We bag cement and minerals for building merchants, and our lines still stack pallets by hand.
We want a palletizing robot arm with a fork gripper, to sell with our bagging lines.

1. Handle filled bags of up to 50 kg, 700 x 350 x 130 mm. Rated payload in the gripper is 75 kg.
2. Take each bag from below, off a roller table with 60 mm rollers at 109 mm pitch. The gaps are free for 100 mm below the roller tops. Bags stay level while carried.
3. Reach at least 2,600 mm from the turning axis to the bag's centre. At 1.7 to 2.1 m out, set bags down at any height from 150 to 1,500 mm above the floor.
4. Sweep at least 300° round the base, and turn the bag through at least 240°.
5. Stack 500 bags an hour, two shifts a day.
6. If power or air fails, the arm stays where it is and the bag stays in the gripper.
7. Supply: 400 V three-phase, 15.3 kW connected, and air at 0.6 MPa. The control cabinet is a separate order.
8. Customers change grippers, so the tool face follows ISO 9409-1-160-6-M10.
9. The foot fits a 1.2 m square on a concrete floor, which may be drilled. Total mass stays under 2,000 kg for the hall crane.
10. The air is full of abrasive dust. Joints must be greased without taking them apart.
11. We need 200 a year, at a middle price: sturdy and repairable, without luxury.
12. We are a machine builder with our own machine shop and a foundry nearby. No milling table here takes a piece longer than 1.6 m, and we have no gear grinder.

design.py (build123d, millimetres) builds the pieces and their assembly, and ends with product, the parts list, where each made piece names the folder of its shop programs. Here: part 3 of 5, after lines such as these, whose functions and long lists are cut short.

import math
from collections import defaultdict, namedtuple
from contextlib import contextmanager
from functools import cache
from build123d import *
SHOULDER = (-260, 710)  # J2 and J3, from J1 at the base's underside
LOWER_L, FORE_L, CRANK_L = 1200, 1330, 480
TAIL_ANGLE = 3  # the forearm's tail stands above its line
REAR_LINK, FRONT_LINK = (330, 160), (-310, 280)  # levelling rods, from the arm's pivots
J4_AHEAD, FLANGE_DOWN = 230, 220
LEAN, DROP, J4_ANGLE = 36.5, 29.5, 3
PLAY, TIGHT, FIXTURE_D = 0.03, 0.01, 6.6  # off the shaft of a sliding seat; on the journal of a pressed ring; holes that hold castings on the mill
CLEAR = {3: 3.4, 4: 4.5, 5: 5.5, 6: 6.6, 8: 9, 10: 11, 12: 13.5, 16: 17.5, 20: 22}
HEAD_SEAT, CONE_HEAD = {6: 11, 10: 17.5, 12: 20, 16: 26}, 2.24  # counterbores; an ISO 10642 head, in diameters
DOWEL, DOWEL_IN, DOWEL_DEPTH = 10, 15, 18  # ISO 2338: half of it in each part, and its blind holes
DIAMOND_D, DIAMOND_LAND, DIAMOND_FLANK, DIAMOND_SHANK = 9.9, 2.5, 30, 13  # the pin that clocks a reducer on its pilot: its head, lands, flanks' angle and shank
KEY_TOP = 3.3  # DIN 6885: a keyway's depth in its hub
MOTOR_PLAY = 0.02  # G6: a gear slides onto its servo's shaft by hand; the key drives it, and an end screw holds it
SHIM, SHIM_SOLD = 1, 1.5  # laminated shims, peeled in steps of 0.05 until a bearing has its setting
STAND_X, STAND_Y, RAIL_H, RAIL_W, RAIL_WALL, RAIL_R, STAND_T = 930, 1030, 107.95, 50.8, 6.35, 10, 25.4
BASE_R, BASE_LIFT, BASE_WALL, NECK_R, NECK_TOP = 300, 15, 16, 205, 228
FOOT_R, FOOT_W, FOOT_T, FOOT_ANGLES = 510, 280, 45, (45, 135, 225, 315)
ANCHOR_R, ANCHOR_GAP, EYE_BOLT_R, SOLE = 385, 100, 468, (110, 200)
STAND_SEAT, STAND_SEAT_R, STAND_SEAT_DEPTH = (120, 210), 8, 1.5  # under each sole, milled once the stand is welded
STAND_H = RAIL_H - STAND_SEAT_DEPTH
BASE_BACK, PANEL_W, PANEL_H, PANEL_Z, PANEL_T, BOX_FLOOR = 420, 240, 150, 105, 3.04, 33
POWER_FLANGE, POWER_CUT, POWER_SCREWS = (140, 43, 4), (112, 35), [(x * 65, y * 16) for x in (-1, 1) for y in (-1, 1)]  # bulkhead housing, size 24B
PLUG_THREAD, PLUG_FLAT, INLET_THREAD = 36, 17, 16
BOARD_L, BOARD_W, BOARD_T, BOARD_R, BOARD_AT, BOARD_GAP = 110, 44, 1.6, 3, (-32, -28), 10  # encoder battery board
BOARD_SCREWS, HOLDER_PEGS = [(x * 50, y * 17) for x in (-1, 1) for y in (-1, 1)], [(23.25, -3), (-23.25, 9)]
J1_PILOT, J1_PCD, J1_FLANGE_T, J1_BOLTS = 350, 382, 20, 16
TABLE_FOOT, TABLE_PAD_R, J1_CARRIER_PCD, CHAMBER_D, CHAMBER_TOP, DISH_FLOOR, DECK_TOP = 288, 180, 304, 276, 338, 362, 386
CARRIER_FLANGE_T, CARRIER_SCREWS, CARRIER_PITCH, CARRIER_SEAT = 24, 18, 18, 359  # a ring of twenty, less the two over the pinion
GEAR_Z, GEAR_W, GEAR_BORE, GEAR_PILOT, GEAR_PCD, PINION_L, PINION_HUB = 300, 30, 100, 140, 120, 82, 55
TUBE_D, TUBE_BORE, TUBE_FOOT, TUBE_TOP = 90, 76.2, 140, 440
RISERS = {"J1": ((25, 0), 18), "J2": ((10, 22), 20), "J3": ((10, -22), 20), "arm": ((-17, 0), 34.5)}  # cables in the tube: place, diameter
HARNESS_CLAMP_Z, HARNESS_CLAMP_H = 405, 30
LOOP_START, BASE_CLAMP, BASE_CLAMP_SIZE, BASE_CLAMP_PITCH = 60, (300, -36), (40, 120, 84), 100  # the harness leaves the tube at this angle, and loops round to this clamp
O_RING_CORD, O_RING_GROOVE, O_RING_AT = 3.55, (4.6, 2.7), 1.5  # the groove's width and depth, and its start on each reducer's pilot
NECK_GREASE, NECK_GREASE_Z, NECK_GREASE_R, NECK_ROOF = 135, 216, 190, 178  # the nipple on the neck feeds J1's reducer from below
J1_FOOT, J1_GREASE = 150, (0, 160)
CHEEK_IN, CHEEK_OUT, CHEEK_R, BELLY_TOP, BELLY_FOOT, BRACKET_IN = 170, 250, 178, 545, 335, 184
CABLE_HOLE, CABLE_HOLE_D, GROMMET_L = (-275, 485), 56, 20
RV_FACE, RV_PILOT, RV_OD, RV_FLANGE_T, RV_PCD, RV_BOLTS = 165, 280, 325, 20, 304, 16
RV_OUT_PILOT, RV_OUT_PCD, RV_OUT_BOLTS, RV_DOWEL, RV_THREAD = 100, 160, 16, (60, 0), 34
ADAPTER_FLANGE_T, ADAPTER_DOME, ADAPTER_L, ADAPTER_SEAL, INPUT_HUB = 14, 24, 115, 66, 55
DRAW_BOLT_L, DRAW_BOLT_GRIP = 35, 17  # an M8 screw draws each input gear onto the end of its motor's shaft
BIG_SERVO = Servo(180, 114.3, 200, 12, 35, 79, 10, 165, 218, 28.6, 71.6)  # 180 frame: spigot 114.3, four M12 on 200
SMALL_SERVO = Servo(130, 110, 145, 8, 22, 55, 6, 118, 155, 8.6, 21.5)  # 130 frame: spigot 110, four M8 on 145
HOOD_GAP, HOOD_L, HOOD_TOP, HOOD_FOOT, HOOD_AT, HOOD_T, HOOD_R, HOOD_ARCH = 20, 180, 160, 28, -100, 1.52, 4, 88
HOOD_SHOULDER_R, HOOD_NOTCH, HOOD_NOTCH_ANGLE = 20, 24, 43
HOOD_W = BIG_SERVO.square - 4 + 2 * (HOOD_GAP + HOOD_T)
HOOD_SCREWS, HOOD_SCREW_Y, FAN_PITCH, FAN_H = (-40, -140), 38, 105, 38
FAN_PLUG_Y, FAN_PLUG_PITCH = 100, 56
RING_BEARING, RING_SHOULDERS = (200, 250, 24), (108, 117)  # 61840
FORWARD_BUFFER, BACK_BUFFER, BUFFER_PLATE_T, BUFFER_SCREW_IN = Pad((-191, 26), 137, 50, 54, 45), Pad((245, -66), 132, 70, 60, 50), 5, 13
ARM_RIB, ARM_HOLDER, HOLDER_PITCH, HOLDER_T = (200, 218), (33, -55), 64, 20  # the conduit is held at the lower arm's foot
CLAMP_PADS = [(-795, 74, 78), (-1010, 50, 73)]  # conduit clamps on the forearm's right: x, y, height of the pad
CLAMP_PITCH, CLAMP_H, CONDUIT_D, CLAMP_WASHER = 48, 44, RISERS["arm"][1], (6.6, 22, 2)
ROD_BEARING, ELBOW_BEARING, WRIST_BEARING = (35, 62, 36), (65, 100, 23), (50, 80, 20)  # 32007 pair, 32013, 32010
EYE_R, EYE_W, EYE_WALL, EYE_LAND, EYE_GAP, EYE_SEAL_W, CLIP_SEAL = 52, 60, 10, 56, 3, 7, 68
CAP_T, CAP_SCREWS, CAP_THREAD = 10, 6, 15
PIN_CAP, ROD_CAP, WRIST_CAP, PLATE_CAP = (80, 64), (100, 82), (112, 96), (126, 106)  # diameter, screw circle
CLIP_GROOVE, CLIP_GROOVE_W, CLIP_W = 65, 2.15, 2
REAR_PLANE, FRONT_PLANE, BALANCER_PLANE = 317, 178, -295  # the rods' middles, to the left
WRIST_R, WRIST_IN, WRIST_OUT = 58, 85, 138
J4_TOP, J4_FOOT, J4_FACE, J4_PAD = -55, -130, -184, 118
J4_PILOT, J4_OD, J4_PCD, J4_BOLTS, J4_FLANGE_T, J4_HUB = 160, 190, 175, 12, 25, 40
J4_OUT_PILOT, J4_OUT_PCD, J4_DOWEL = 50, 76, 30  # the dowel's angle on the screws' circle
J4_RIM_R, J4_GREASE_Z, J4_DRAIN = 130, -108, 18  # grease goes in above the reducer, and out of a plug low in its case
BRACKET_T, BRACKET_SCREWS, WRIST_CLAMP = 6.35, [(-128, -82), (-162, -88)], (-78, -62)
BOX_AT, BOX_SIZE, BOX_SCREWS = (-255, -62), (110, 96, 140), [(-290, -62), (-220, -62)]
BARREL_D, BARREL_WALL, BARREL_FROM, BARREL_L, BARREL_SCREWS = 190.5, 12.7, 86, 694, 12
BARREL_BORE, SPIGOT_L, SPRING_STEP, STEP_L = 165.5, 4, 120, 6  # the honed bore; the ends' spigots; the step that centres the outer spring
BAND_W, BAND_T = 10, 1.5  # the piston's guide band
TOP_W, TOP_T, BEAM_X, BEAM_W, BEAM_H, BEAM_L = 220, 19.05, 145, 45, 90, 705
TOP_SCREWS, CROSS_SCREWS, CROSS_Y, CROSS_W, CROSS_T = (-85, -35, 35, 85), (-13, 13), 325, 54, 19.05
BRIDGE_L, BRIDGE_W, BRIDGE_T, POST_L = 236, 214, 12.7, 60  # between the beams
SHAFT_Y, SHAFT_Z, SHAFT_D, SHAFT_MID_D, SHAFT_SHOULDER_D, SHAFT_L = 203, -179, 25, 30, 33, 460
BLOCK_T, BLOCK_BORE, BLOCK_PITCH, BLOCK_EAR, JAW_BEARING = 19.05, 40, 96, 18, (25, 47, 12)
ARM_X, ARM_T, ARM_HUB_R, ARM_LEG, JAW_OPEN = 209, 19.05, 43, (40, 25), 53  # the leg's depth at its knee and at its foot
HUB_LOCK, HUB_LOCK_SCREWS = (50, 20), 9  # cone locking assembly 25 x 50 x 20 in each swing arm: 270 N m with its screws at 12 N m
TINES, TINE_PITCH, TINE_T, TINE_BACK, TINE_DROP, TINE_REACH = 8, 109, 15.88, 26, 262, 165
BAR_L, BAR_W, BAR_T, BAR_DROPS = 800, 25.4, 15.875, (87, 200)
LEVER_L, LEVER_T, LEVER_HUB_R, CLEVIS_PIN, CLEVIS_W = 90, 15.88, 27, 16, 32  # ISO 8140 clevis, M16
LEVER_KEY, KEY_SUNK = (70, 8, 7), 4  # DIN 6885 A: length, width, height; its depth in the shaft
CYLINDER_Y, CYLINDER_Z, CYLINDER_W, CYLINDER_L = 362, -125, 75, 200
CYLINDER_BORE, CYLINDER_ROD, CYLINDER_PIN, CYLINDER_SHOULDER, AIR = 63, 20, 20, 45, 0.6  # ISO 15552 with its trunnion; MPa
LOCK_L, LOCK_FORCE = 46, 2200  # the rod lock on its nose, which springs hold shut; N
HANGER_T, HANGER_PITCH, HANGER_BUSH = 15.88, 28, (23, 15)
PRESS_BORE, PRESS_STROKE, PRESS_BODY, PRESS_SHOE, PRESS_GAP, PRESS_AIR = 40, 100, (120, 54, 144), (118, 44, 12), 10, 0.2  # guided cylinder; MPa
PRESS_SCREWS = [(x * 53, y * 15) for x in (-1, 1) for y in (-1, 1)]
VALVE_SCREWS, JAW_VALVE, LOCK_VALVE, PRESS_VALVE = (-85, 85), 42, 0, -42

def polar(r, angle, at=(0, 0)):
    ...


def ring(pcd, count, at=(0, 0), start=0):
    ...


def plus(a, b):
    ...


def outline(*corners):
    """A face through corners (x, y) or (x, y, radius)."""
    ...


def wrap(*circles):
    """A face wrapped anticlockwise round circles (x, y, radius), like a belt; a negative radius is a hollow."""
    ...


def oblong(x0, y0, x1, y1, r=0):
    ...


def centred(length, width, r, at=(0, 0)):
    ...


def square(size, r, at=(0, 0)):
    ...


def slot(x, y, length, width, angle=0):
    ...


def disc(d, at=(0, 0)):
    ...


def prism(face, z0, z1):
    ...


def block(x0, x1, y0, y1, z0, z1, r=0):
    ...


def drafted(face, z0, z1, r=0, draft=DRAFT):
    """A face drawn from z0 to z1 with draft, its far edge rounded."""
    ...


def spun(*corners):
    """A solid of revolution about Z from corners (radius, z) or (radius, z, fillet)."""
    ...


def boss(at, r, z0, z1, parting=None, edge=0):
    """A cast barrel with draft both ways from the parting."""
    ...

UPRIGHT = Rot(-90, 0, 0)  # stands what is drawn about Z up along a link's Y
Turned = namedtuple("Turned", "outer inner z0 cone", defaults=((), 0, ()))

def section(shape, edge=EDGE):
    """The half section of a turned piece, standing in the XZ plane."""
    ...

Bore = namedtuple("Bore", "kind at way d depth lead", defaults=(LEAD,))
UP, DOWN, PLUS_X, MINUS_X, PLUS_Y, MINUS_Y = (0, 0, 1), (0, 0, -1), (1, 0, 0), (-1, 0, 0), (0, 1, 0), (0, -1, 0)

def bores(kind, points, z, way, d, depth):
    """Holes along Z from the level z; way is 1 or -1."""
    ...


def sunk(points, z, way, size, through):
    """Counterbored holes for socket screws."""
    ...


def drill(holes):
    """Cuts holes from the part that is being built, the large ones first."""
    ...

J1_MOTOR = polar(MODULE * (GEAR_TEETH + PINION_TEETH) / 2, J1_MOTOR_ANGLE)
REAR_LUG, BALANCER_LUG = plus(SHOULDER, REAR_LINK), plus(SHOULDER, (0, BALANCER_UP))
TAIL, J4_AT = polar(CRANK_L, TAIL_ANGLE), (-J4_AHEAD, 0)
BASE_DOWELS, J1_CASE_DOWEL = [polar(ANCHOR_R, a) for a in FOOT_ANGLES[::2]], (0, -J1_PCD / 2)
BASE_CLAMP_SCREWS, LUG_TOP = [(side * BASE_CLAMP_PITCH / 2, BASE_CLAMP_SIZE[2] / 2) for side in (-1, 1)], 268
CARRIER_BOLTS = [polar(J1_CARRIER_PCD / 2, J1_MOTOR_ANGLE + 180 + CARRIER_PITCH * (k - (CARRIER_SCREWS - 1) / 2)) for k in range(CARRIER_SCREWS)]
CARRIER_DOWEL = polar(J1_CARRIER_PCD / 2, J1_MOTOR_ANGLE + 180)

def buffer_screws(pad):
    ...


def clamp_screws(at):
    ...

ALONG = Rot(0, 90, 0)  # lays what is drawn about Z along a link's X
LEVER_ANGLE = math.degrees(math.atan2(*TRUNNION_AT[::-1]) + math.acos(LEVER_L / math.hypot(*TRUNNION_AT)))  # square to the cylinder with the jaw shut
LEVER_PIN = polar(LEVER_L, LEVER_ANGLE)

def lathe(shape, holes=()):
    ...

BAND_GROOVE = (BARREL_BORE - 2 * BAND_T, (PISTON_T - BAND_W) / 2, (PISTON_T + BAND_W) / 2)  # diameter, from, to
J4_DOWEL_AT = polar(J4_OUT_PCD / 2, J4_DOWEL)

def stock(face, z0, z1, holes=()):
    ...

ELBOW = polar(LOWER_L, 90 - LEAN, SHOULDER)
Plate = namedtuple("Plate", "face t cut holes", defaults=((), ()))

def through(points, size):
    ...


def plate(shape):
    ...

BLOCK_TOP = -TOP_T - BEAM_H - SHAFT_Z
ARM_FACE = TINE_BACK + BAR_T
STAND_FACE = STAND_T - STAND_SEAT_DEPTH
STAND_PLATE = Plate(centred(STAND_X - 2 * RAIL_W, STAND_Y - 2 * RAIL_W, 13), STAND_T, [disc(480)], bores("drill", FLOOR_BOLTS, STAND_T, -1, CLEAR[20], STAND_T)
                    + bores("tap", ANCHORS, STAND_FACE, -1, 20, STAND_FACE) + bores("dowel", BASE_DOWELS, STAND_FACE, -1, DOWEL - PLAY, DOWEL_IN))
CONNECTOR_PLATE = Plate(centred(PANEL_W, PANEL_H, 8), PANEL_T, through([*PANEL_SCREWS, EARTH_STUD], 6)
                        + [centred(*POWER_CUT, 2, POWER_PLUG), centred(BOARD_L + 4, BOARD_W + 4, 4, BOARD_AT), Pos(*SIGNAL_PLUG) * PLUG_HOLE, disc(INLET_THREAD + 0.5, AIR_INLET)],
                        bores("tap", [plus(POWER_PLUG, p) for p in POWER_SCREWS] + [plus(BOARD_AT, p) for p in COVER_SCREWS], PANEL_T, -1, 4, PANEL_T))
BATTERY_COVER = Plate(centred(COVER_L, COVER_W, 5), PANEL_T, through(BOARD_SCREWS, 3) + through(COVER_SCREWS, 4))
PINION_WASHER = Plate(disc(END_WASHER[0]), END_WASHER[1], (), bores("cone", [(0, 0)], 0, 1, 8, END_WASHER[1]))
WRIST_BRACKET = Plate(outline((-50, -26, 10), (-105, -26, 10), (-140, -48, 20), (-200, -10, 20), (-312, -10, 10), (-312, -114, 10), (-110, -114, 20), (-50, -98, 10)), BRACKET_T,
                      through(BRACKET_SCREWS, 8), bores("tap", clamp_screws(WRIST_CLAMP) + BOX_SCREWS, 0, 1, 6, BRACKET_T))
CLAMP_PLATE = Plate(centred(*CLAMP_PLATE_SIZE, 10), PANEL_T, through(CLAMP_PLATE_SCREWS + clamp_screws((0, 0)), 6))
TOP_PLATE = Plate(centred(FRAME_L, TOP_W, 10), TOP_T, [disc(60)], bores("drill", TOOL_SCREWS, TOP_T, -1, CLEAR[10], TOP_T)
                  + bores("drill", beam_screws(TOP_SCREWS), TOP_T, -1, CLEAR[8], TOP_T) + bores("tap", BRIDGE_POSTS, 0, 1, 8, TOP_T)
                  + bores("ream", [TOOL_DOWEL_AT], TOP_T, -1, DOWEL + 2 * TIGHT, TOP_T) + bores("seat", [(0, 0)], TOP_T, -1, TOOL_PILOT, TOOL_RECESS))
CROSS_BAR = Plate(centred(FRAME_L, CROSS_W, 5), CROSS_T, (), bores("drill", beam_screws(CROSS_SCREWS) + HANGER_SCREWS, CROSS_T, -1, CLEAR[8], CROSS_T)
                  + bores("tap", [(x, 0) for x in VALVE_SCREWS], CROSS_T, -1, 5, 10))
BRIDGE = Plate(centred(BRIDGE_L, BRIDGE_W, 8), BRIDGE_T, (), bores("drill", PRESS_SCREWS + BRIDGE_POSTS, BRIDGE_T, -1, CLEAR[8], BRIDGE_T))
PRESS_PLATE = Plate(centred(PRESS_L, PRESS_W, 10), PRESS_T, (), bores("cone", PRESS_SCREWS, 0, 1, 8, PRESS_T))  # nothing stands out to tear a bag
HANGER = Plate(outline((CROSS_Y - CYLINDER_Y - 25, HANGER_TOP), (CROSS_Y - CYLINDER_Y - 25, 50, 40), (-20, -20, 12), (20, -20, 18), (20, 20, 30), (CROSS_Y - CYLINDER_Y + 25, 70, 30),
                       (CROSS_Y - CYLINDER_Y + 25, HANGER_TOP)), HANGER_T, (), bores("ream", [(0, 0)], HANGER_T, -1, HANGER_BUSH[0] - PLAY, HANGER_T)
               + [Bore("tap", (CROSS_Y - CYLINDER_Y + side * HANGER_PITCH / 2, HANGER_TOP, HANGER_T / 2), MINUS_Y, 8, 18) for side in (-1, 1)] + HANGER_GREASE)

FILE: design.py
# The jaw's pieces are drawn shut, from the shaft: X outward, Y up
TINE = Plate(outline((TINE_BACK, -BAR_DROPS[0] + 16), (TINE_BACK - 17, -BAR_DROPS[0] + 16), (TINE_BACK - 19, 22 - TINE_DROP, 8), (-TINE_REACH, 12 - TINE_DROP, 5),
                     (-TINE_REACH, -TINE_DROP, 5), (TINE_BACK, -TINE_DROP, 14)), TINE_T, (), [Bore("tap", (TINE_BACK, -y, TINE_T / 2), MINUS_X, 6, 19) for y in BAR_DROPS])
SWING_ARM = Plate(wrap((0, 0, ARM_HUB_R), (ARM_FACE - 20, -68, -20), (ARM_FACE + 2, -BAR_DROPS[1] - 14, 2), (ARM_FACE + ARM_LEG[1] - 8, -BAR_DROPS[1] - 8, 8), (ARM_FACE + ARM_LEG[0] - 70, -55, 70)),
                  ARM_T, [disc(HUB_LOCK[0] - 6)], bores("seat", [(0, 0)], ARM_T, -1, HUB_LOCK[0], ARM_T) + [Bore("tap", (ARM_FACE, -y, ARM_T / 2), PLUS_X, 8, 16) for y in BAR_DROPS])
BEARING_BLOCK = Plate(outline((-58, BLOCK_TOP), (-58, BLOCK_TOP - BLOCK_EAR), (-34, BLOCK_TOP - BLOCK_EAR, 7), (-34, -34, 33), (34, -34, 33), (34, BLOCK_TOP - BLOCK_EAR, 7),
                              (58, BLOCK_TOP - BLOCK_EAR), (58, BLOCK_TOP)), BLOCK_T, [disc(BLOCK_BORE)], bores("seat", [(0, 0)], BLOCK_T, -1, JAW_BEARING[1] - PLAY, JAW_BEARING[2])
                      + [Bore("drill", (side * BLOCK_PITCH / 2, BLOCK_TOP, BLOCK_T / 2), MINUS_Y, CLEAR[8], BLOCK_EAR) for side in (-1, 1)])


def make_stand_plate():
    with BuildPart() as deck:
        add(plate(STAND_PLATE))
        with PolarLocations(ANCHOR_R, len(FOOT_ANGLES), FOOT_ANGLES[0]):
            add(prism(centred(*STAND_SEAT, STAND_SEAT_R), STAND_FACE, STAND_T), mode=Mode.SUBTRACT)
    return deck.part


def make_connector_plate():
    return plate(CONNECTOR_PLATE)


def make_battery_cover():
    return plate(BATTERY_COVER)


def make_pinion_washer():
    return plate(PINION_WASHER)


def make_wrist_bracket():
    return plate(WRIST_BRACKET)


def make_clamp_plate():
    return plate(CLAMP_PLATE)


def make_top_plate():
    return plate(TOP_PLATE)


def make_cross_bar():
    return plate(CROSS_BAR)


def make_bridge():
    return plate(BRIDGE)


def make_press_plate():
    return plate(PRESS_PLATE)


def make_cylinder_hanger():
    return plate(HANGER)


def make_tine():
    return plate(TINE)


def make_swing_arm():
    return plate(SWING_ARM)


def make_bearing_block():
    return plate(BEARING_BLOCK)


def make_battery_board():
    return plate(Plate(centred(BOARD_L, BOARD_W, BOARD_R), BOARD_T, [disc(3.2, p) for p in BOARD_SCREWS] + [disc(2.6, p) for p in HOLDER_PEGS]))


# The hood is drawn from the middle of its top's underside: X across the motor, +Y toward the encoder, its flanges down
HOOD_DROP, HOOD_BACK_DROP, HOOD_END_W = HOOD_TOP - HOOD_T - HOOD_FOOT, 62, HOOD_W - 2 * (HOOD_T + HOOD_SHOULDER_R) - 4
HOOD_SIDE_L = HOOD_L - 2 * (HOOD_T + HOOD_R) - 4
FAN_SCREWS = [(x * FAN_PITCH / 2, y * FAN_PITCH / 2) for x in (-1, 1) for y in (-1, 1)]
HOOD_VENTS = [(x, 2 * math.sqrt(54 ** 2 - x ** 2)) for x in range(-44, 45, 11)]  # air for the fan: place and length


def hood_top():
    vents = [slot(x, 0, length, 6, 90) for x, length in HOOD_VENTS] + through(FAN_SCREWS, 4)
    return (centred(HOOD_W - 2 * (HOOD_T + HOOD_SHOULDER_R), HOOD_L - 2 * (HOOD_T + HOOD_R), 0) - vents).face()


def hood_flanges():
    """For each flange: the way it faces, the top's half size that way, its bend's length and radius, and its wall (across, down from the top's underside)."""
    axis = HOOD_TOP - HOOD_T
    screws = [(HOOD_AT - z, axis - HOOD_SCREW_Y) for z in HOOD_SCREWS]
    plug = through([(0, axis - FAN_PLUG_Y + side * FAN_PLUG_PITCH / 2) for side in (-1, 1)], 4) + [disc(16, (0, axis - FAN_PLUG_Y))]
    arch = [disc(2 * HOOD_ARCH, (0, axis)), *(disc(HOOD_NOTCH, polar(HOOD_ARCH, side * HOOD_NOTCH_ANGLE - 90, (0, axis))) for side in (-1, 1))]
    flank = outline((-HOOD_SIDE_L / 2, HOOD_SHOULDER_R), (HOOD_SIDE_L / 2, HOOD_SHOULDER_R), (HOOD_SIDE_L / 2, HOOD_DROP, 4), (-HOOD_SIDE_L / 2, HOOD_DROP, 4))

    def end(drop):
        half = [(HOOD_END_W / 2, HOOD_R, 0), (HOOD_W / 2, HOOD_R + 7, 16), (HOOD_W / 2, drop, 4)]
        return outline(*half, *((-x, y, r) for x, y, r in half[::-1]))
    return [(0, HOOD_W / 2, HOOD_SIDE_L, HOOD_SHOULDER_R, (flank - (through(screws, 6) + plug)).face()),
            (180, HOOD_W / 2, HOOD_SIDE_L, HOOD_SHOULDER_R, (flank - through([(-a, b) for a, b in screws], 6)).face()),
            (90, HOOD_L / 2, HOOD_END_W, HOOD_R, (end(HOOD_DROP) - arch).face()),
            (270, HOOD_L / 2, HOOD_END_W, HOOD_R, end(HOOD_BACK_DROP))]


def make_fan_hood():
    with BuildPart() as hood:
        extrude(hood_top(), HOOD_T, dir=UP)
        for angle, half, width, r, wall in hood_flanges():
            outer = HOOD_T + r
            bend = (disc(2 * outer) - disc(2 * r)) & oblong(0, 0, outer, outer)
            facing = Plane((half, 0, 0), x_dir=PLUS_Y, z_dir=MINUS_X)
            add(Rot(0, 0, angle) * Pos(half - outer, 0, -r) * (Plane.XZ * prism(bend.face(), -width / 2, width / 2)))
            add(Rot(0, 0, angle) * (facing * prism(wall, 0, HOOD_T)))
    return hood.part


# ================================================================ bought parts
def hexagon(across, z0, z1):
    return prism(outline(*ring(across / math.cos(math.pi / 6), 6)), z0, z1)


def rod(d, z0, z1, at=(0, 0)):
    return prism(disc(d, at), z0, z1)


def make_screw(size, length):
    """ISO 4762."""
    head, key = {3: (5.5, 2.5), 4: (7, 3), 5: (8.5, 4), 6: (10, 5), 8: (13, 6), 10: (16, 8), 12: (18, 10), 16: (24, 14), 20: (30, 17)}[size]
    with BuildPart() as screw:
        add(spun((0, -length), (size / 2 - 0.5, -length), (size / 2, 0.5 - length), (size / 2, 0), (head / 2, 0), (head / 2, 0.9 * size), (head / 2 - 0.1 * size, size), (0, size)))
        add(hexagon(key, 0.45 * size, size), mode=Mode.SUBTRACT)
    return screw.part


def make_countersunk_screw(size, length):
    """ISO 10642."""
    head = CONE_HEAD * size / 2
    return spun((0, -length), (size / 2 - 0.8, -length), (size / 2, 0.8 - length), (size / 2, size / 2 - head), (head, 0), (0, 0)).cut(hexagon(5, -3.5, 0))


def make_tube(bore, outside, length):
    """Washers, bushes, spacers and pins."""
    return lathe(Turned([(length, outside)], [(length, bore)])) if length > 4 else stock(disc(outside) - disc(bore), 0, length)


def make_hanger_bush():
    """Its grease hole points down, to the hanger's nipple."""
    outside, length = HANGER_BUSH
    return lathe(Turned([(length, outside + 2 * TIGHT)], [(length, CYLINDER_PIN + 2 * PLAY)]), [Bore("blind", (0, -outside, length / 2), PLUS_Y, 4, outside)])


def make_lip_seal(bore, outside, width):
    """As sold: the lip is narrower than its shaft, and the rim wider than its seat."""
    a, b = bore / 2, outside / 2 + 0.1
    return spun((a + 0.5, 0), (b, 0), (b, width), (b - 1.5, width), (b - 1.5, 2), (a + 2, 2), (a + 2, width), (a + 0.5, width), (a - 0.3, width - 1.5), (a + 0.5, 3))


def make_shim(bore, outside):
    return make_tube(bore + 0.2, outside - 0.2, SHIM)


def make_guide_band():
    return stock(disc(BARREL_BORE - 0.1) - disc(BAND_GROOVE[0]) - oblong(0, -2, BARREL_D, 2), 0, BAND_W)


def make_grommet():
    r = CABLE_HOLE_D / 2 + 0.5
    return spun((12.5, -GROMMET_L), (r - 2, -GROMMET_L), (r, 2 - GROMMET_L), (r, 0), (r + 4.5, 0), (r + 4.5, 3, 2), (12.5, 3))


def make_race(bearing, cup=0, pair=False):
    """One ring of a bearing, rollers counted with the inner; taper rollers run on a cone that is wide at z = 0. The outer ring is as wide as its cup."""
    bore, outside, width = bearing
    mid, rise, z = (bore + outside) / 4 + 0.1 * bool(cup), (outside - bore) / 20, width - cup if cup else 0
    track = [(mid - rise, 0), (mid + rise, width / 2), (mid - rise, width)] if pair else [(mid + rise * (1 - 2 * z / width), z), (mid - rise, width)]
    r, lead = (outside / 2, -0.6) if cup else (bore / 2, 0.6)
    return spun(*track, (r + lead, width), (r, width - 0.6), (r, z + 0.6), (r + lead, z))


def make_rod_cups():
    """The pair's two cups, and their spacer with its grease groove and three holes."""
    _, outside, width = ROD_BEARING
    with BuildPart() as cups:
        add(make_race(ROD_BEARING, cup=width, pair=True))
        add(prism(disc(outside + 2) - disc(outside - 3), width / 2 - 2.5, width / 2 + 2.5), mode=Mode.SUBTRACT)
        drill([Bore("drill", (0, 0, width / 2), (*way, 0), 3, outside) for way in ring(2, 3, start=60)])
    return cups.part


def make_ring_race(outer):
    """Balls and seals are counted with the inner ring, and stand back from its faces."""
    (bore, outside, width), (near, far) = RING_BEARING, RING_SHOULDERS
    half = [(outside / 2, 0.6), (outside / 2 - 0.6, 0), (far + 0.1, 0), (far + 0.1, 1)] if outer else [(bore / 2, 0.6), (bore / 2 + 0.6, 0), (near, 0), (near, 1), (far, 1)]
    return spun(*half, (far + 2 + 0.1 * outer, width / 2), *((r, width - z) for r, z in half[::-1]))


def make_jaw_race(outer):
    bore, outside, width = JAW_BEARING
    return stock(disc(outside) - disc(32.5) if outer else disc(32) - disc(bore), 0, width)


def make_locknut(d, outside, width):
    """KM sizes, with a locking insert."""
    with BuildPart() as nut:
        add(spun((d / 2, 0), (outside / 2 - 3, 0), (outside / 2, 2), (outside / 2, width), (d / 2, width)))
        with PolarLocations(outside / 2, 4):
            Box(5, 6, 2 * width, mode=Mode.SUBTRACT)
    return nut.part


def make_circlip():
    return stock((disc(CLIP_GROOVE) - disc(ROD_BEARING[1] - 7, (1.5, 0))) - oblong(20, -5, 40, 5), 0, CLIP_W)


def make_o_ring(bore):
    """ISO 3601; its groove squeezes it by a quarter."""
    with BuildPart() as seal:
        Torus((bore + O_RING_CORD) / 2, O_RING_CORD / 2)
    return seal.part


def make_harness_clamp():
    return stock(disc(1.02 * TUBE_BORE) - [disc(d, at) for at, d in RISERS.values()], 0, HARNESS_CLAMP_H)


def lying(at, roll=-LOOP_START):
    """A cable's place in the bundle, to its left and up; the bundle rolls as it bends, so that the conduit lies on the outside of the loop."""
    up, left = polar(at[1], 90 - roll, polar(at[0], -roll))
    return left, up


def make_base_clamp():
    length, width, height = BASE_CLAMP_SIZE
    with BuildPart() as clamp:
        add(prism(centred(length, width, 3), 0, height))
        add([Pos(0, lying(at)[0], height / 2 + lying(at)[1]) * ALONG * rod(d, -length, length) for at, d in RISERS.values()], mode=Mode.SUBTRACT)
        drill([Bore("drill", (length / 2, y, z), MINUS_X, CLEAR[8], length) for y, z in BASE_CLAMP_SCREWS])
    return clamp.part


HOLDER_SCREWS = [(0, side * HOLDER_PITCH / 2) for side in (-1, 1)]


def make_conduit_flange():
    face = wrap((0, -HOLDER_PITCH / 2, 9), (0, 0, 25), (0, HOLDER_PITCH / 2, 9), (0, 0, 25))
    return stock(face - [disc(CONDUIT_D), *through(HOLDER_SCREWS, 6)], 0, HOLDER_T)


def servo_plugs(servo):
    """Where the power and the encoder cable leave, below the motor."""
    return [(0, -servo.square / 2 - 58, 28 - servo.body_l), (0, -servo.square / 2 - 38, -servo.body_l - 20)]


HOOD_TAPS = [Bore("tap", (side * (BIG_SERVO.square / 2 - 2), HOOD_SCREW_Y, z), (-side, 0, 0), 6, 12) for side in (-1, 1) for z in HOOD_SCREWS]  # ordered with the motor
SERVO_FLANGE_T = 16


def make_servo_case(servo):
    """Flange, stator housing, brake and encoder cover; the shaft points to +Z."""
    half, (power, encoder) = servo.square / 2, servo_plugs(servo)
    corners = ring(servo.pcd, 4, start=45)
    body = square(servo.square - 4, 8) - [square(4.4 * servo.screw, 12, polar(servo.pcd / 2 + servo.screw, 45 + 90 * k)) for k in range(4)]
    body -= [Rot(0, 0, 90 * k) * oblong(half - 5, y - 2.5, half, y + 2.5) for k in range(4) for y in (-half / 4, 0, half / 4)]
    with BuildPart() as case:
        add(prism(square(servo.square, servo.square / 9) - through(corners, servo.screw), -SERVO_FLANGE_T, 0))
        add(spun((0, 0), (servo.spigot / 2 - 0.02, 0), (servo.spigot / 2 - 0.02, 4), (0, 4)))
        add(prism(body.face(), -servo.body_l, -SERVO_FLANGE_T))
        add(spun((0, -servo.body_l), (half - 10, -servo.body_l), (half - 12, 12 - servo.length, 6), (half * 0.55, 12 - servo.length), (half * 0.5, -servo.length, 3), (0, -servo.length)))
        for at in ring(servo.square - 24, 6):
            add(rod(14, 22 - servo.length, -servo.body_l, at))
        for (x, y, z), d in ((power, 40), (encoder, 26)):
            add(Pos(x, 0, z) * UPRIGHT * spun((0, y), (d / 2 - 4, y), (d / 2, y + 12), (d / 2, 20 - half), (0, 20 - half)))
        add(spun((0, 5), (servo.shaft / 2 + 2.6, 5), (servo.shaft / 2 + 2.6, -26), (half * 0.58, -26), (half * 0.58, 20 - servo.body_l), (12.1, 20 - servo.body_l),
                 (12.1, 20 - servo.length), (0, 20 - servo.length)), mode=Mode.SUBTRACT)
        if servo is BIG_SERVO:
            drill(HOOD_TAPS)
    return case.part


def shaft_tap(servo):
    return bores("tap", [(0, 0)], servo.shaft_l, -1, 8, 22)


def make_servo_rotor(servo):
    core = servo.square * 0.29 - 0.6
    with BuildPart() as rotor:
        add(spun((0, servo.shaft_l), (servo.shaft / 2 - 1, servo.shaft_l), (servo.shaft / 2, servo.shaft_l - 1), (servo.shaft / 2, 4), (servo.shaft / 2 + 2.5, 4),
                 (servo.shaft / 2 + 2.5, -26.2), (core, -26.2), (core, 20.2 - servo.body_l), (12, 20.2 - servo.body_l), (12, 21 - servo.length), (0, 21 - servo.length)))
        add(block(0, servo.shaft / 2 + KEY_TOP - 0.3, 0.02 - servo.key / 2, servo.key / 2 - 0.02, 18, servo.shaft_l - 4))
        drill(shaft_tap(servo))
    return rotor.part


def keyed_input(servo, stem, z0, hub, z1, flange):
    """A reducer's input gear, which slides onto the shaft and key of a servo whose flange is at the given level, and is bored through for its draw bolt."""
    floor = flange - servo.shaft_l
    with BuildPart() as gear:
        add(lathe(Turned([(floor - 6, stem), (z1, hub)], [(floor - DRAW_BOLT_GRIP, 14), (floor, CLEAR[8]), (z1, servo.shaft + MOTOR_PLAY)], z0)))
        add(block(0, servo.shaft / 2 + KEY_TOP, 0.02 - servo.key / 2, servo.key / 2 - 0.02, floor, z1), mode=Mode.SUBTRACT)
    return gear.part


# Cycloidal reducers: the carrier turns in the case on their own main bearings. Shoulder and wrist ones start at the carrier's face.
RV_FLANGE = CHEEK_OUT - RV_FACE
RV_BACK = RV_FLANGE + RV_FLANGE_T
RV_TAPS, RV_HEADS = bores("tap", ring(RV_OUT_PCD, RV_OUT_BOLTS), 0, 1, 16, RV_THREAD), 90  # J2's carrier is tapped; J3's is bolted through, with the heads at this level
J4_FLANGE = J4_FOOT - J4_FACE
J4_TAPS = bores("tap", ring(J4_OUT_PCD, 6), 0, 1, 10, 22)
J1_TAPS = bores("tap", CARRIER_BOLTS, TABLE_FOOT, -1, 12, 22)
J1_PORT, J4_PORT = bores("tap", [J1_GREASE], J1_FOOT, 1, 8, 25), [Bore("tap", (1 - J4_PILOT / 2, 0, J4_DRAIN), PLUS_X, 8, 9)]
J1_INPUT_TAPS = bores("tap", ring(GEAR_PCD, 6), GEAR_Z + 4, -1, 8, 16)


def dowel_hole(at, z, way):
    return bores("dowel", [at], z, way, DOWEL + 2 * TIGHT, DOWEL_DEPTH)


def o_ring_groove(z, d):
    return [(z + O_RING_AT, d), (z + O_RING_AT + O_RING_GROOVE[0], d - 2 * O_RING_GROOVE[1])]


def make_shoulder_reducer_case():
    pilot = RV_PILOT - PLAY
    return lathe(Turned([(RV_FLANGE - 22, RV_PILOT - 10), (RV_FLANGE, pilot), (RV_BACK, RV_OD), *o_ring_groove(RV_BACK, pilot), (RV_BACK + 8, pilot)],
                        [(25, 230.2), (95, 250.2), (RV_BACK + 8, 230.2)], 5), bores("drill", ring(RV_PCD, RV_BOLTS, start=180 / RV_BOLTS), RV_FLANGE, 1, CLEAR[12], RV_FLANGE_T))


RV_CARRIER = Turned([(0, RV_OUT_PILOT - PLAY), (25.1, 230), (94.9, 250), (RV_BACK + 8, 230)], [(40, 0), (RV_BACK + 8, 40.2)], -5)


def make_shoulder_reducer_carrier():
    return lathe(RV_CARRIER, RV_TAPS + dowel_hole(RV_DOWEL, 0, 1))


def make_crank_reducer_carrier():
    spots = ring(RV_OUT_PCD, RV_OUT_BOLTS)
    return lathe(RV_CARRIER, bores("seat", spots, RV_BACK + 8, -1, HEAD_SEAT[16], RV_BACK + 8 - RV_HEADS) + bores("drill", spots, 0, 1, CLEAR[16], RV_HEADS) + dowel_hole(RV_DOWEL, 0, 1))


def make_shoulder_reducer_input():
    return keyed_input(BIG_SERVO, 40, 40.1, INPUT_HUB, RV_BACK + ADAPTER_L - 12, RV_BACK + ADAPTER_L)


def make_wrist_reducer_case():
    pilot = J4_PILOT - PLAY
    return lathe(Turned([(J4_FLANGE - J4_FLANGE_T, J4_PILOT - 2), (J4_FLANGE, J4_OD), *o_ring_groove(J4_FLANGE, pilot), (J4_FLANGE + 8, pilot)],
                        [(14, 130.2), (50, 142.2), (J4_FLANGE + 8, 130.2)], 3), bores("drill", ring(J4_PCD, J4_BOLTS, start=15), J4_FLANGE, -1, CLEAR[8], J4_FLANGE_T) + J4_PORT)


def make_wrist_reducer_carrier():
    return lathe(Turned([(0, J4_OUT_PILOT - PLAY), (14.1, 130), (49.9, 142), (J4_FLANGE + 8, 130)], [(24, 0), (J4_FLANGE + 8, 24.2)], -5), J4_TAPS + dowel_hole(J4_DOWEL_AT, 0, 1))


def make_wrist_reducer_input():
    return keyed_input(SMALL_SERVO, 24, 24.1, J4_HUB, J4_TOP - J4_FACE - 7, J4_TOP - J4_FACE)


def make_j1_reducer_case():
    top, neck = NECK_TOP + J1_FLANGE_T, TABLE_FOOT - CARRIER_FLANGE_T - 1
    return lathe(Turned([(NECK_TOP - 22, J1_PILOT - 12), (NECK_TOP, J1_PILOT - PLAY), (top, 2 * NECK_R), (neck, J1_PILOT + 10)], [(175, 300.2), (252, 320.2), (neck, 300.2)], J1_FOOT),
                 bores("drill", ring(J1_PCD, J1_BOLTS, start=180 / J1_BOLTS), top, -1, CLEAR[12], J1_FLANGE_T) + dowel_hole(J1_CASE_DOWEL, NECK_TOP, 1) + J1_PORT)


def make_j1_reducer_carrier():
    pilot = CHAMBER_D - PLAY
    return lathe(Turned([(175.1, 300), (251.9, 320), (TABLE_FOOT - CARRIER_FLANGE_T, 300), (TABLE_FOOT, J1_PILOT + 10), *o_ring_groove(TABLE_FOOT, pilot), (TABLE_FOOT + 8, pilot)],
                        [(162, 110), (190, TUBE_D + 1), (199.9, GEAR_PILOT + 0.2), (220.1, 150.2), (TABLE_FOOT + 8, GEAR_PILOT + 0.2)], J1_FOOT), J1_TAPS + dowel_hole(CARRIER_DOWEL, TABLE_FOOT, -1))


def make_j1_reducer_input():
    return lathe(Turned([(200, GEAR_PILOT - PLAY), (220, 150), (GEAR_Z + 4, GEAR_PILOT - PLAY)], [(GEAR_Z + 4, GEAR_BORE)], 190.1), J1_INPUT_TAPS)


def make_eye_bolt():
    """DIN 580 M16."""
    with BuildPart() as bolt:
        add(spun((0, -27), (8, -27), (8, 0), (17.5, 0), (14, 12), (0, 12)))
        with Locations(Pos(0, 0, 35) * Rot(90, 0, 0)):
            Torus(25, 6.5)
    return bolt.part


def make_buffer(height):
    return spun((0, -12), (4, -12), (4, 0), (20, 0), (18, height, 6), (0, height))


def make_block_buffer(pad):
    """Polyurethane, bonded to the steel plate that its screws bear on."""
    with BuildPart() as buffer:
        extrude(centred(pad.length, pad.width, 3), pad.height)
        fillet(buffer.edges().group_by(Axis.Z)[-1], 2)
        drill(bores("seat", buffer_screws(pad), pad.height, -1, HEAD_SEAT[6], pad.height - BUFFER_PLATE_T) + bores("drill", buffer_screws(pad), 0, 1, CLEAR[6], BUFFER_PLATE_T))
    return buffer.part


def make_tube_fitting():
    return hexagon(12, 0, 7).fuse(rod(8, -7, 0), rod(11, 7, 18)).cut(rod(4, -7, 18))

def make_grease_nipple():
    return hexagon(11, 0, 5).fuse(spun((0, -7), (4, -7), (4, 1), (2.5, 6), (2.2, 10), (3.3, 12, 1), (2, 15), (0, 15)))


def make_collar_plug():
    return spun((0, -7), (4, -7), (4, 0), (6, 0), (6, 3), (0, 3)).cut(hexagon(4, -1, 3))


def make_bulkhead(hole, flange, out):
    return spun((0, -14), (hole / 2, -14), (hole / 2, 0), (flange / 2, 0), (flange / 2, 5), (hole / 2 + 2, 5), (hole / 2 + 2, out - 12), (hole / 3, out), (0, out))


def make_signal_plug():
    return make_bulkhead(PLUG_THREAD, 50, 55).cut(block(-PLUG_THREAD, PLUG_THREAD, PLUG_FLAT, PLUG_THREAD, -14, 0))


def make_power_plug():
    length, width, t = POWER_FLANGE
    with BuildPart() as plug:
        add(prism(centred(length, width, 4) - through(POWER_SCREWS, 4), 0, t))
        add(prism(centred(POWER_CUT[0] - 2, POWER_CUT[1] - 1, 2), -14, 0))
        add(drafted(centred(120, width, 5), t, 80, 6, 2))
        add(rod(36, 80, 100))
    return plug.part


def make_nut(d, across, height):
    return hexagon(across, 0, height).cut(rod(d, 0, height))


def make_standoff():
    return hexagon(5.5, 0, BOARD_GAP).cut(rod(3, 0, BOARD_GAP))


def make_post(size, across, length):
    """Male-female hexagon spacer."""
    return hexagon(across, 0, length).fuse(rod(size, -1.5 * size, 0)).cut(rod(size, length - 2.25 * size, length))


def make_fan():
    with BuildPart() as fan:
        add(prism((square(120, 6) - [disc(114), *(disc(4, p) for p in FAN_SCREWS)]).face(), -FAN_H, 0))
        add(rod(46, 2 - FAN_H, -4))
        with Locations((0, 0, 4 - FAN_H)), PolarLocations(0, 3):
            Box(116, 6, 4)
        add([prism(disc(d + 4) - disc(d), -FAN_H, 3 - FAN_H) for d in range(54, 110, 16)])  # finger guard
        with Locations((0, 0, -FAN_H / 2)), PolarLocations(37, 7):
            Box(34, 30, 2, rotation=(40, 0, 0))
    return fan.part


FAN_PLUG_TAPS = bores("tap", [(0, side * FAN_PLUG_PITCH / 2) for side in (-1, 1)], 0, 1, 4, 10)


def make_fan_plug():
    with BuildPart() as plug:
        add(drafted(centred(62, 72, 8), 0, 24, 4, 3))
        add(Pos(0, 0, 12) * UPRIGHT * rod(18, -54, 46))
        drill(FAN_PLUG_TAPS)
    return plug.part


def make_conduit_clamp():
    with BuildPart() as clamp:
        add(drafted(centred(40, CLAMP_PITCH + 20, 10), 0, CLAMP_H, 6, 2))
        add(boss((0, CLAMP_PITCH / 2), 16, 0, CLAMP_H, parting=0, edge=2))
        add(Pos(0, 0, CLAMP_H / 2) * ALONG * rod(CONDUIT_D, -30, 30), mode=Mode.SUBTRACT)
        drill(sunk(clamp_screws((0, 0)), CLAMP_H, -1, 6, CLAMP_H) + bores("seat", [(0, CLAMP_PITCH / 2)], CLAMP_H, -1, CLAMP_WASHER[1] + 1, 6 + CLAMP_WASHER[2]))
    return clamp.part


HOSE_OUT = (-15, BOX_SIZE[1] / 2 + 55, BOX_SIZE[2] - 20)
BOX_OUTLETS, BOX_OUTLET_Z = [(16, 14), (34, 8)], 45  # place and size of J4's power and encoder cables


def make_junction_box():
    length, height, out = BOX_SIZE
    with BuildPart() as box:
        add(drafted(centred(length, height, 12), 0, out, 8, 2))
        add(Pos(HOSE_OUT[0], 0, HOSE_OUT[2]) * UPRIGHT * spun((0, 0), (16, 0), (16, HOSE_OUT[1] - 25), (12, HOSE_OUT[1]), (0, HOSE_OUT[1])))
        add(Pos(0, 0, CLAMP_H / 2) * ALONG * rod(CONDUIT_D + 8, -length / 2 - 18, length / 2 + 18))
        add(Pos(-20, 0, 60) * UPRIGHT * rod(20, -height / 2 - 26, 0))
        add(prism(centred(length - 16, height - 16, 8), 10, out - 10), mode=Mode.SUBTRACT)
        drill([Bore("drill", (-length / 2 - 18, 0, CLAMP_H / 2), PLUS_X, 24, 30), *(Bore("drill", (x, height / 2, BOX_OUTLET_Z), MINUS_Y, d + 1, 12) for x, d in BOX_OUTLETS)])
        drill([h for x, _ in BOX_SCREWS for h in bores("seat", [(x - BOX_AT[0], 0)], out, -1, HEAD_SEAT[6], out - 10) + bores("drill", [(x - BOX_AT[0], 0)], 10, -1, CLEAR[6], 10)])
    return box.part


def make_slot_nut():
    """It bears on z = 0, under the slot's lips."""
    return (Plane.XZ * prism(outline((-9.5, 0), (-9.5, -2.8), (-4.8, -7.5), (4.8, -7.5), (9.5, -2.8), (9.5, 0), (4.9, 0), (4.9, 3), (-4.9, 3), (-4.9, 0)), -10, 10)).cut(rod(8, -8, 4))


# A jaw's cylinder is drawn from its trunnion, its rod toward -Z and its pins along X
JAW_PIN = polar(LEVER_L, LEVER_ANGLE + JAW_OPEN, (SHAFT_Y, SHAFT_Z))
CLEVIS_AT = math.dist(JAW_PIN, (CYLINDER_Y, CYLINDER_Z))
JAW_STROKE = CLEVIS_AT - math.dist(plus(LEVER_PIN, (SHAFT_Y, SHAFT_Z)), (CYLINDER_Y, CYLINDER_Z))
CYLINDER_PORTS, LOCK_PORT = (22, CYLINDER_L - 34), -16 - LOCK_L / 2


def make_jaw_cylinder():
    half, reach = CYLINDER_W / 2, CYLINDER_SHOULDER + CYLINDER_PIN
    with BuildPart() as body:
        add(prism((square(CYLINDER_W - 4, 10) - [Rot(0, 0, 90 * k) * oblong(half - 4.5, -3, half, 3) for k in range(4)]).face(), 12, CYLINDER_L - 44))
        add(prism(square(CYLINDER_W, 6), -14, 32))
        add(prism(square(CYLINDER_W, 6), CYLINDER_L - 46, CYLINDER_L - 16))
        add(prism(square(CYLINDER_W - 2, 8), -16 - LOCK_L, -16))
        add(rod(45, -20 - LOCK_L, CYLINDER_L - 12))
        add(ALONG * lathe(Turned([(-CYLINDER_SHOULDER, CYLINDER_PIN - PLAY), (CYLINDER_SHOULDER, 26), (reach, CYLINDER_PIN - PLAY)], (), -reach)))
        for z in (*CYLINDER_PORTS, LOCK_PORT):
            add(Pos(0, 0, z) * UPRIGHT * rod(15, 0, half + 20))
        for z in CYLINDER_PORTS:  # flow controls
            add(Pos(0, half + 12, z) * ALONG * spun((0, 0), (5.5, 0), (5.5, 14), (2.5, 14), (2.5, 20), (5, 20), (5, 25), (0, 25)))
        add(rod(CYLINDER_ROD + 0.1, -20 - LOCK_L, 30), mode=Mode.SUBTRACT)
        add(rod(CYLINDER_BORE, 30, 30 + 20 + JAW_STROKE), mode=Mode.SUBTRACT)
    return body.part


def make_jaw_cylinder_rod():
    with BuildPart() as piston:
        add(rod(CYLINDER_ROD, 40 - CLEVIS_AT, 31))
        add(rod(CYLINDER_BORE - 0.1, 30, 50))
        add(prism(square(CLEVIS_W, 3), -CLEVIS_AT - 19, 2 * CLEVIS_W - CLEVIS_AT))
        add(block(-LEVER_T / 2 - 0.3, LEVER_T / 2 + 0.3, -CLEVIS_W, CLEVIS_W, -CLEVIS_AT - 20, CLEVIS_W - CLEVIS_AT), mode=Mode.SUBTRACT)
        add(Pos(0, 0, -CLEVIS_AT) * ALONG * rod(CLEVIS_PIN, -CLEVIS_W, CLEVIS_W), mode=Mode.SUBTRACT)
    return piston.part


E_CLIP_AT, E_CLIP = CLEVIS_W + 0.2, (12, 23, 1.3)  # DIN 6799: groove, outside, thickness


def make_lever_key():
    return stock(slot(0, 0, *LEVER_KEY[:2]), 0, LEVER_KEY[2])


def make_locking_assembly():
    """As tightened: its screws draw two double cones together, which spread one slit ring into the hub and shut another on the shaft."""
    outside, width = HUB_LOCK
    with BuildPart() as lock:
        revolve(section(Turned([(width, outside + 2 * TIGHT)], [(width, SHAFT_D - PLAY - 2 * TIGHT)])), Axis.Z)
        add([prism(disc(d + 0.4) - disc(d - 0.4), width - 1, width) for d in (SHAFT_D + 2, outside - 2)], mode=Mode.SUBTRACT)
        with PolarLocations((SHAFT_D + outside) / 4, HUB_LOCK_SCREWS):
            add(rod(10, width, width + 6))
            add(hexagon(5, width + 3, width + 6), mode=Mode.SUBTRACT)
    return lock.part


def make_clevis_pin():
    return lathe(Turned([(0, CLEVIS_PIN + 6), (E_CLIP_AT, CLEVIS_PIN - PLAY), (E_CLIP_AT + E_CLIP[2] + 0.05, E_CLIP[0]), (E_CLIP_AT + 5, CLEVIS_PIN - PLAY)], (), -3))


def make_e_clip():
    return stock(disc(E_CLIP[1]) - disc(E_CLIP[0]) - oblong(0, -5.1, E_CLIP[1], 5.1), 0, E_CLIP[2])


BRIDGE_Z = -TOP_T - POST_L - BRIDGE_T
PRESS_FOOT = -PRESS_BODY[2] - PRESS_GAP - PRESS_STROKE - PRESS_SHOE[2]  # the press cylinder is drawn from its top face, rods out
PRESS_Z = BRIDGE_Z + PRESS_FOOT
PRESS_TAPS, PRESS_ROD_TAPS = bores("tap", PRESS_SCREWS, 0, -1, 8, 16), bores("tap", PRESS_SCREWS, PRESS_FOOT, 1, 8, PRESS_SHOE[2])
PRESS_GUIDES, PRESS_PORTS = [(-43, 0), (43, 0)], (-22, -123)


def make_press_cylinder():
    length, width, height = PRESS_BODY
    with BuildPart() as body:
        add(prism(centred(length, width, 4), -height, 0))
        add([rod(20.1, -height, -4, p) for p in PRESS_GUIDES] + [rod(16.1, -height, -50), rod(PRESS_BORE, -PRESS_STROKE - 24, -8)], mode=Mode.SUBTRACT)
        drill(PRESS_TAPS)
    return body.part


def make_press_cylinder_rod():
    with BuildPart() as piston:
        add(prism(centred(*PRESS_SHOE[:2], 4), PRESS_FOOT, PRESS_FOOT + PRESS_SHOE[2]))
        add([rod(20 if p[0] else 16, PRESS_FOOT + PRESS_SHOE[2], -PRESS_STROKE - 8, p) for p in [*PRESS_GUIDES, (0, 0)]])
        add(rod(PRESS_BORE - 0.1, -PRESS_STROKE - 24, -PRESS_STROKE - 8))
        drill([h._replace(kind="drill") for h in PRESS_ROD_TAPS])
    return piston.part


def make_valve_block():
    """Three valves on one manifold, which bridges the hangers' screws."""
    with BuildPart() as valves:
        add(block(-95, 95, -17, 17, 0, 24, 3))
        add(block(-64, 64, -20, 20, 0, 10), mode=Mode.SUBTRACT)
        for x in (JAW_VALVE, LOCK_VALVE, PRESS_VALVE):
            add(block(x - 19, x + 19, -14, 14, 24, 50, 3))
            add(Pos(x, 0, 37) * UPRIGHT * rod(13, -32, 32))
        drill(bores("drill", [(x, 0) for x in VALVE_SCREWS], 24, -1, CLEAR[5], 24))
    return valves.part


def make_dowel(d, length):
    """ISO 2338."""
    return lathe(Turned([(length, d)]))


def make_diamond_pin():
    """A round shank, and a head that is relieved along X, so that only two lands bear."""
    slope = math.tan(math.radians(DIAMOND_FLANK))
    waist = (DIAMOND_LAND + slope * math.sqrt(DIAMOND_D ** 2 - DIAMOND_LAND ** 2)) / 2
    with BuildPart() as pin:
        revolve(section(Turned([(DIAMOND_SHANK, DOWEL), (2 * DOWEL_IN, DIAMOND_D)])), Axis.Z)
        with BuildSketch(Plane.XY.offset(DIAMOND_SHANK)):
            Circle(DOWEL)
            Polygon((waist, 0), (0, waist / slope), (-waist, 0), (0, -waist / slope), mode=Mode.SUBTRACT)
        extrude(amount=2 * DOWEL_IN, mode=Mode.SUBTRACT)
    return pin.part


def make_stud(d, length):
    return lathe(Turned([(0, d)], (), -length))


# ================================================================ where everything goes, in the order of assembly
places, bodies, joins, steps = defaultdict(list), defaultdict(list), [], [[]]
FLIP = Rot(180, 0, 0)
O_RING_Z = O_RING_AT + O_RING_GROOVE[0] / 2


def point(frame, at=(0, 0, 0)):
    return [round(v, 3) for v in (frame * Pos(*at)).position]


def toward(frame, way=UP):
    return [round(v, 6) for v in (frame * Pos(*way)).position - frame.position]


def on(frame, at=(0, 0), z=0, way=1):
    """A place on a link, its Z along (way = 1) or against (-1) the link's."""
    return frame * Pos(*at, z) * (FLIP if way < 0 else Location())


def copy(piece, body, *frames):
    first = len(places[piece])
    places[piece] += frames
    names = [f"{piece}-{first + k + 1}" for k in range(len(frames))]
    bodies[body] += names
    return names


def step(names, way, travel):
    steps[-1].append({"put": names, "from": way, "travel": travel})
    return names[0]


def put(piece, body, frame, way=UP, travel=60, join=None):
    """One copy, which comes from that way of its own frame."""
    name = step(copy(piece, body, frame), toward(frame, way), travel)
    if join:
        joins.append([name, *join])
    return name


def unit(way, travel, *parts):
    """The parts (piece, body, frame) of one bought unit, which go in together."""
    names = [copy(*part)[0] for part in parts]
    step(names, way, travel)
    return names


def screws(size, length, body, frame, points, z, way, deep=0):
    """Socket screws whose heads bear at the level z, so deep in their counterbores, and whose shanks point that way."""
    step(copy(f"Screw M{size}x{length}", body, *(on(frame, p, z, -way) for p in points)), toward(frame, (0, 0, -way)), length + deep + 4)


@contextmanager
def group(name, way, travel):
    steps.append([])
    yield
    built = steps.pop()
    steps[-1] += [{"group": name, "steps": built}, {"put": ["@" + name], "from": way, "travel": travel}]


def pose(at, angle=0, left=0):
    return Pos(at[0], -left, STAND_H + at[1]) * Rot(90, 0, 0) * Rot(0, 0, angle)


WRIST_AT = polar(-FORE_L, DROP, ELBOW)
BASE, TABLE, PLATE, WRIST = Pos(0, 0, STAND_H), pose((0, 0)), pose(ELBOW), pose(WRIST_AT)
LOWER, CRANK, FORE = pose(SHOULDER, 90 - LEAN), pose(SHOULDER, DROP + TAIL_ANGLE), pose(ELBOW, DROP)
DRIVE = pose(polar(CRANK_L, DROP + TAIL_ANGLE, SHOULDER), 90 - LEAN)
REAR, FRONT = pose(REAR_LUG, 90 - LEAN, REAR_PLANE), pose(plus(WRIST_AT, FRONT_LINK), DROP, FRONT_PLANE)
BALANCER = pose(ELBOW, math.degrees(math.atan2(BALANCER_LUG[1] - ELBOW[1], BALANCER_LUG[0] - ELBOW[0])), BALANCER_PLANE)
J4 = WRIST * Pos(*J4_AT) * UPRIGHT
GRIP = J4 * Pos(0, 0, -FLANGE_DOWN) * Rot(0, 0, J4_ANGLE)
PANEL = BASE * Plane((BASE_BACK, 0, PANEL_Z), x_dir=PLUS_Y, z_dir=PLUS_X).location
J1_SERVO = BASE * Pos(*J1_MOTOR, DECK_TOP) * Rot(0, 0, -90) * FLIP
J4_SERVO = on(J4, z=J4_TOP, way=-1)
REDUCERS = {"J2": TABLE * Pos(*SHOULDER, -RV_FACE) * Rot(0, 180, 0), "J3": TABLE * Pos(*SHOULDER, RV_FACE)}
SERVOS = {axis: frame * Pos(0, 0, RV_BACK + ADAPTER_L) * Rot(0, 180, 0) for axis, frame in REDUCERS.items()}
HOODS = {axis: frame * Plane((0, HOOD_TOP - HOOD_T, HOOD_AT), x_dir=PLUS_X, z_dir=PLUS_Y).location for axis, frame in SERVOS.items()}
FAN_PLUGS = {axis: frame * Pos(HOOD_W / 2, FAN_PLUG_Y, HOOD_AT) * Rot(0, 90, 0) for axis, frame in SERVOS.items()}
CLAMPS = [on(FORE, pad[:2], -pad[2] - under, -1) for pad, under in zip(CLAMP_PADS, (0, PANEL_T))] + [on(WRIST, WRIST_CLAMP, -WRIST_OUT - BRACKET_T, -1)]
BOX = WRIST * Pos(*BOX_AT, -WRIST_OUT - BRACKET_T) * Rot(0, 180, 0)
SIDES = {"right": GRIP, "left": GRIP * Rot(0, 0, 180)}
SHAFTS = {side: frame * Pos(0, SHAFT_Y, SHAFT_Z) * Plane.YZ.location for side, frame in SIDES.items()}
CYLINDERS = {side: frame * Plane((0, CYLINDER_Y, CYLINDER_Z), x_dir=MINUS_X, z_dir=(0, CYLINDER_Y - JAW_PIN[0], CYLINDER_Z - JAW_PIN[1])).location for side, frame in SIDES.items()}
BLOCK_YS = {side: [way * SHAFT_Y + k * BLOCK_PITCH / 2 for k in (-1, 1)] for side, way in (("right", 1), ("left", -1))}
VALVES = SIDES["left"] * Pos(0, CROSS_Y, CROSS_T - TOP_T)
COVER = on(PANEL, BOARD_AT, PANEL_T)
BOARD = on(COVER, z=-BOARD_GAP, way=-1)
ARM_FLANGE = LOWER * Plane((ARM_RIB[0], *ARM_HOLDER), x_dir=UP, z_dir=MINUS_X).location
GREASE_LINE = [on(BASE, polar(NECK_GREASE_R, NECK_GREASE), NECK_ROOF, -1), on(BASE, J1_GREASE, J1_FOOT, -1)]


def cap(piece, body, frame, size, travel=40):
    """A cap or flanged pin, from its outer face inward, and its six screws."""
    name = put(piece, body, frame, DOWN, travel)
    screws(6, 16, body, frame, ring(size[1], CAP_SCREWS), 6, 1)
    return name


def bearing(kind, frame, inner_body, outer_body, shaft=None, housing=None, way=UP, travel=70):
    """A ring is pressed where its shaft or housing is named; the others slide home, and a nut, cap or circlip holds them."""
    inner, outer = unit(toward(frame, way), travel, (f"{kind} bearing inner", inner_body, frame), (f"{kind} bearing outer", outer_body, frame))
    joins.extend([[inner, shaft, "press"]] * bool(shaft) + [[outer, housing, "press"]] * bool(housing))
    return inner, outer


def eye(link, at, way):
    """A rod's eye, from its closed side toward its cap."""
    return on(link, at, -way * EYE_W / 2, way)


def eye_seal(frame, body, housing):
    put("Lip seal 45x62x7", body, frame, DOWN, 12, (housing, "press"))


def dowel(body, frame, holder):
    """A pin that is pressed into the face at the frame's origin, and stands out along its Z."""
    put("Dowel 10x30", body, frame * Pos(0, 0, -DOWEL_IN), UP, 20, (holder, "press"))


def diamond_pin(body, link, at, z, way, holder):
    """Pressed in beside a pilot on the link's Z, with its relief toward that pilot: it sets the angle only."""
    frame = on(link * Rot(0, 0, math.degrees(math.atan2(at[1], at[0]))), (math.hypot(*at), 0), z, way)
    put("Diamond pin 10x30", body, frame * Pos(0, 0, -DOWEL_IN), UP, 20, (holder, "press"))


def screw_in(piece, body, link, holes):
    """A buffer, nipple or plug in each thread among the holes."""
    for h in holes:
        if h.kind == "tap":
            put(piece, body, link * Plane(h.at, z_dir=-Vector(h.way)).location, UP, 20)


def geared_motor(axis, kind, servo, gear, body, case, rotor, reducer, travel):
    """A servo gets its reducer's input gear on the bench, and the two go in through the seal."""
    with group(f"{axis} motor", toward(reducer), travel):
        unit(UP, 100, (f"{kind} case", body, case), (f"{kind} rotor", f"{axis} rotor", rotor))
        put(gear, f"{axis} rotor", reducer, DOWN, servo.shaft_l)
        screws(8, DRAW_BOLT_L, f"{axis} rotor", rotor, [(0, 0)], servo.shaft_l + DRAW_BOLT_GRIP, -1, servo.shaft_l)


def grease(body, nipple, plug):
    put("Grease nipple", body, nipple, UP, 12)
    put("Drain plug", body, plug, UP, 12)


def close_eye(frame, body, pin_body, pin):
    bearing("Rod", frame * Pos(0, 0, EYE_WALL), pin_body, body, pin)
    put("Locknut KM6", pin_body, frame * Pos(0, 0, EYE_WALL + ROD_BEARING[2]), UP, 25)
    put("Shim 55x62", body, frame * Pos(0, 0, EYE_WALL + ROD_BEARING[2]), UP, 25)
    cap("Rod cap", body, on(frame, z=EYE_W + CAP_T, way=-1), ROD_CAP)
    put("Drain plug", body, on(frame, z=EYE_W + CAP_T), UP, 12)
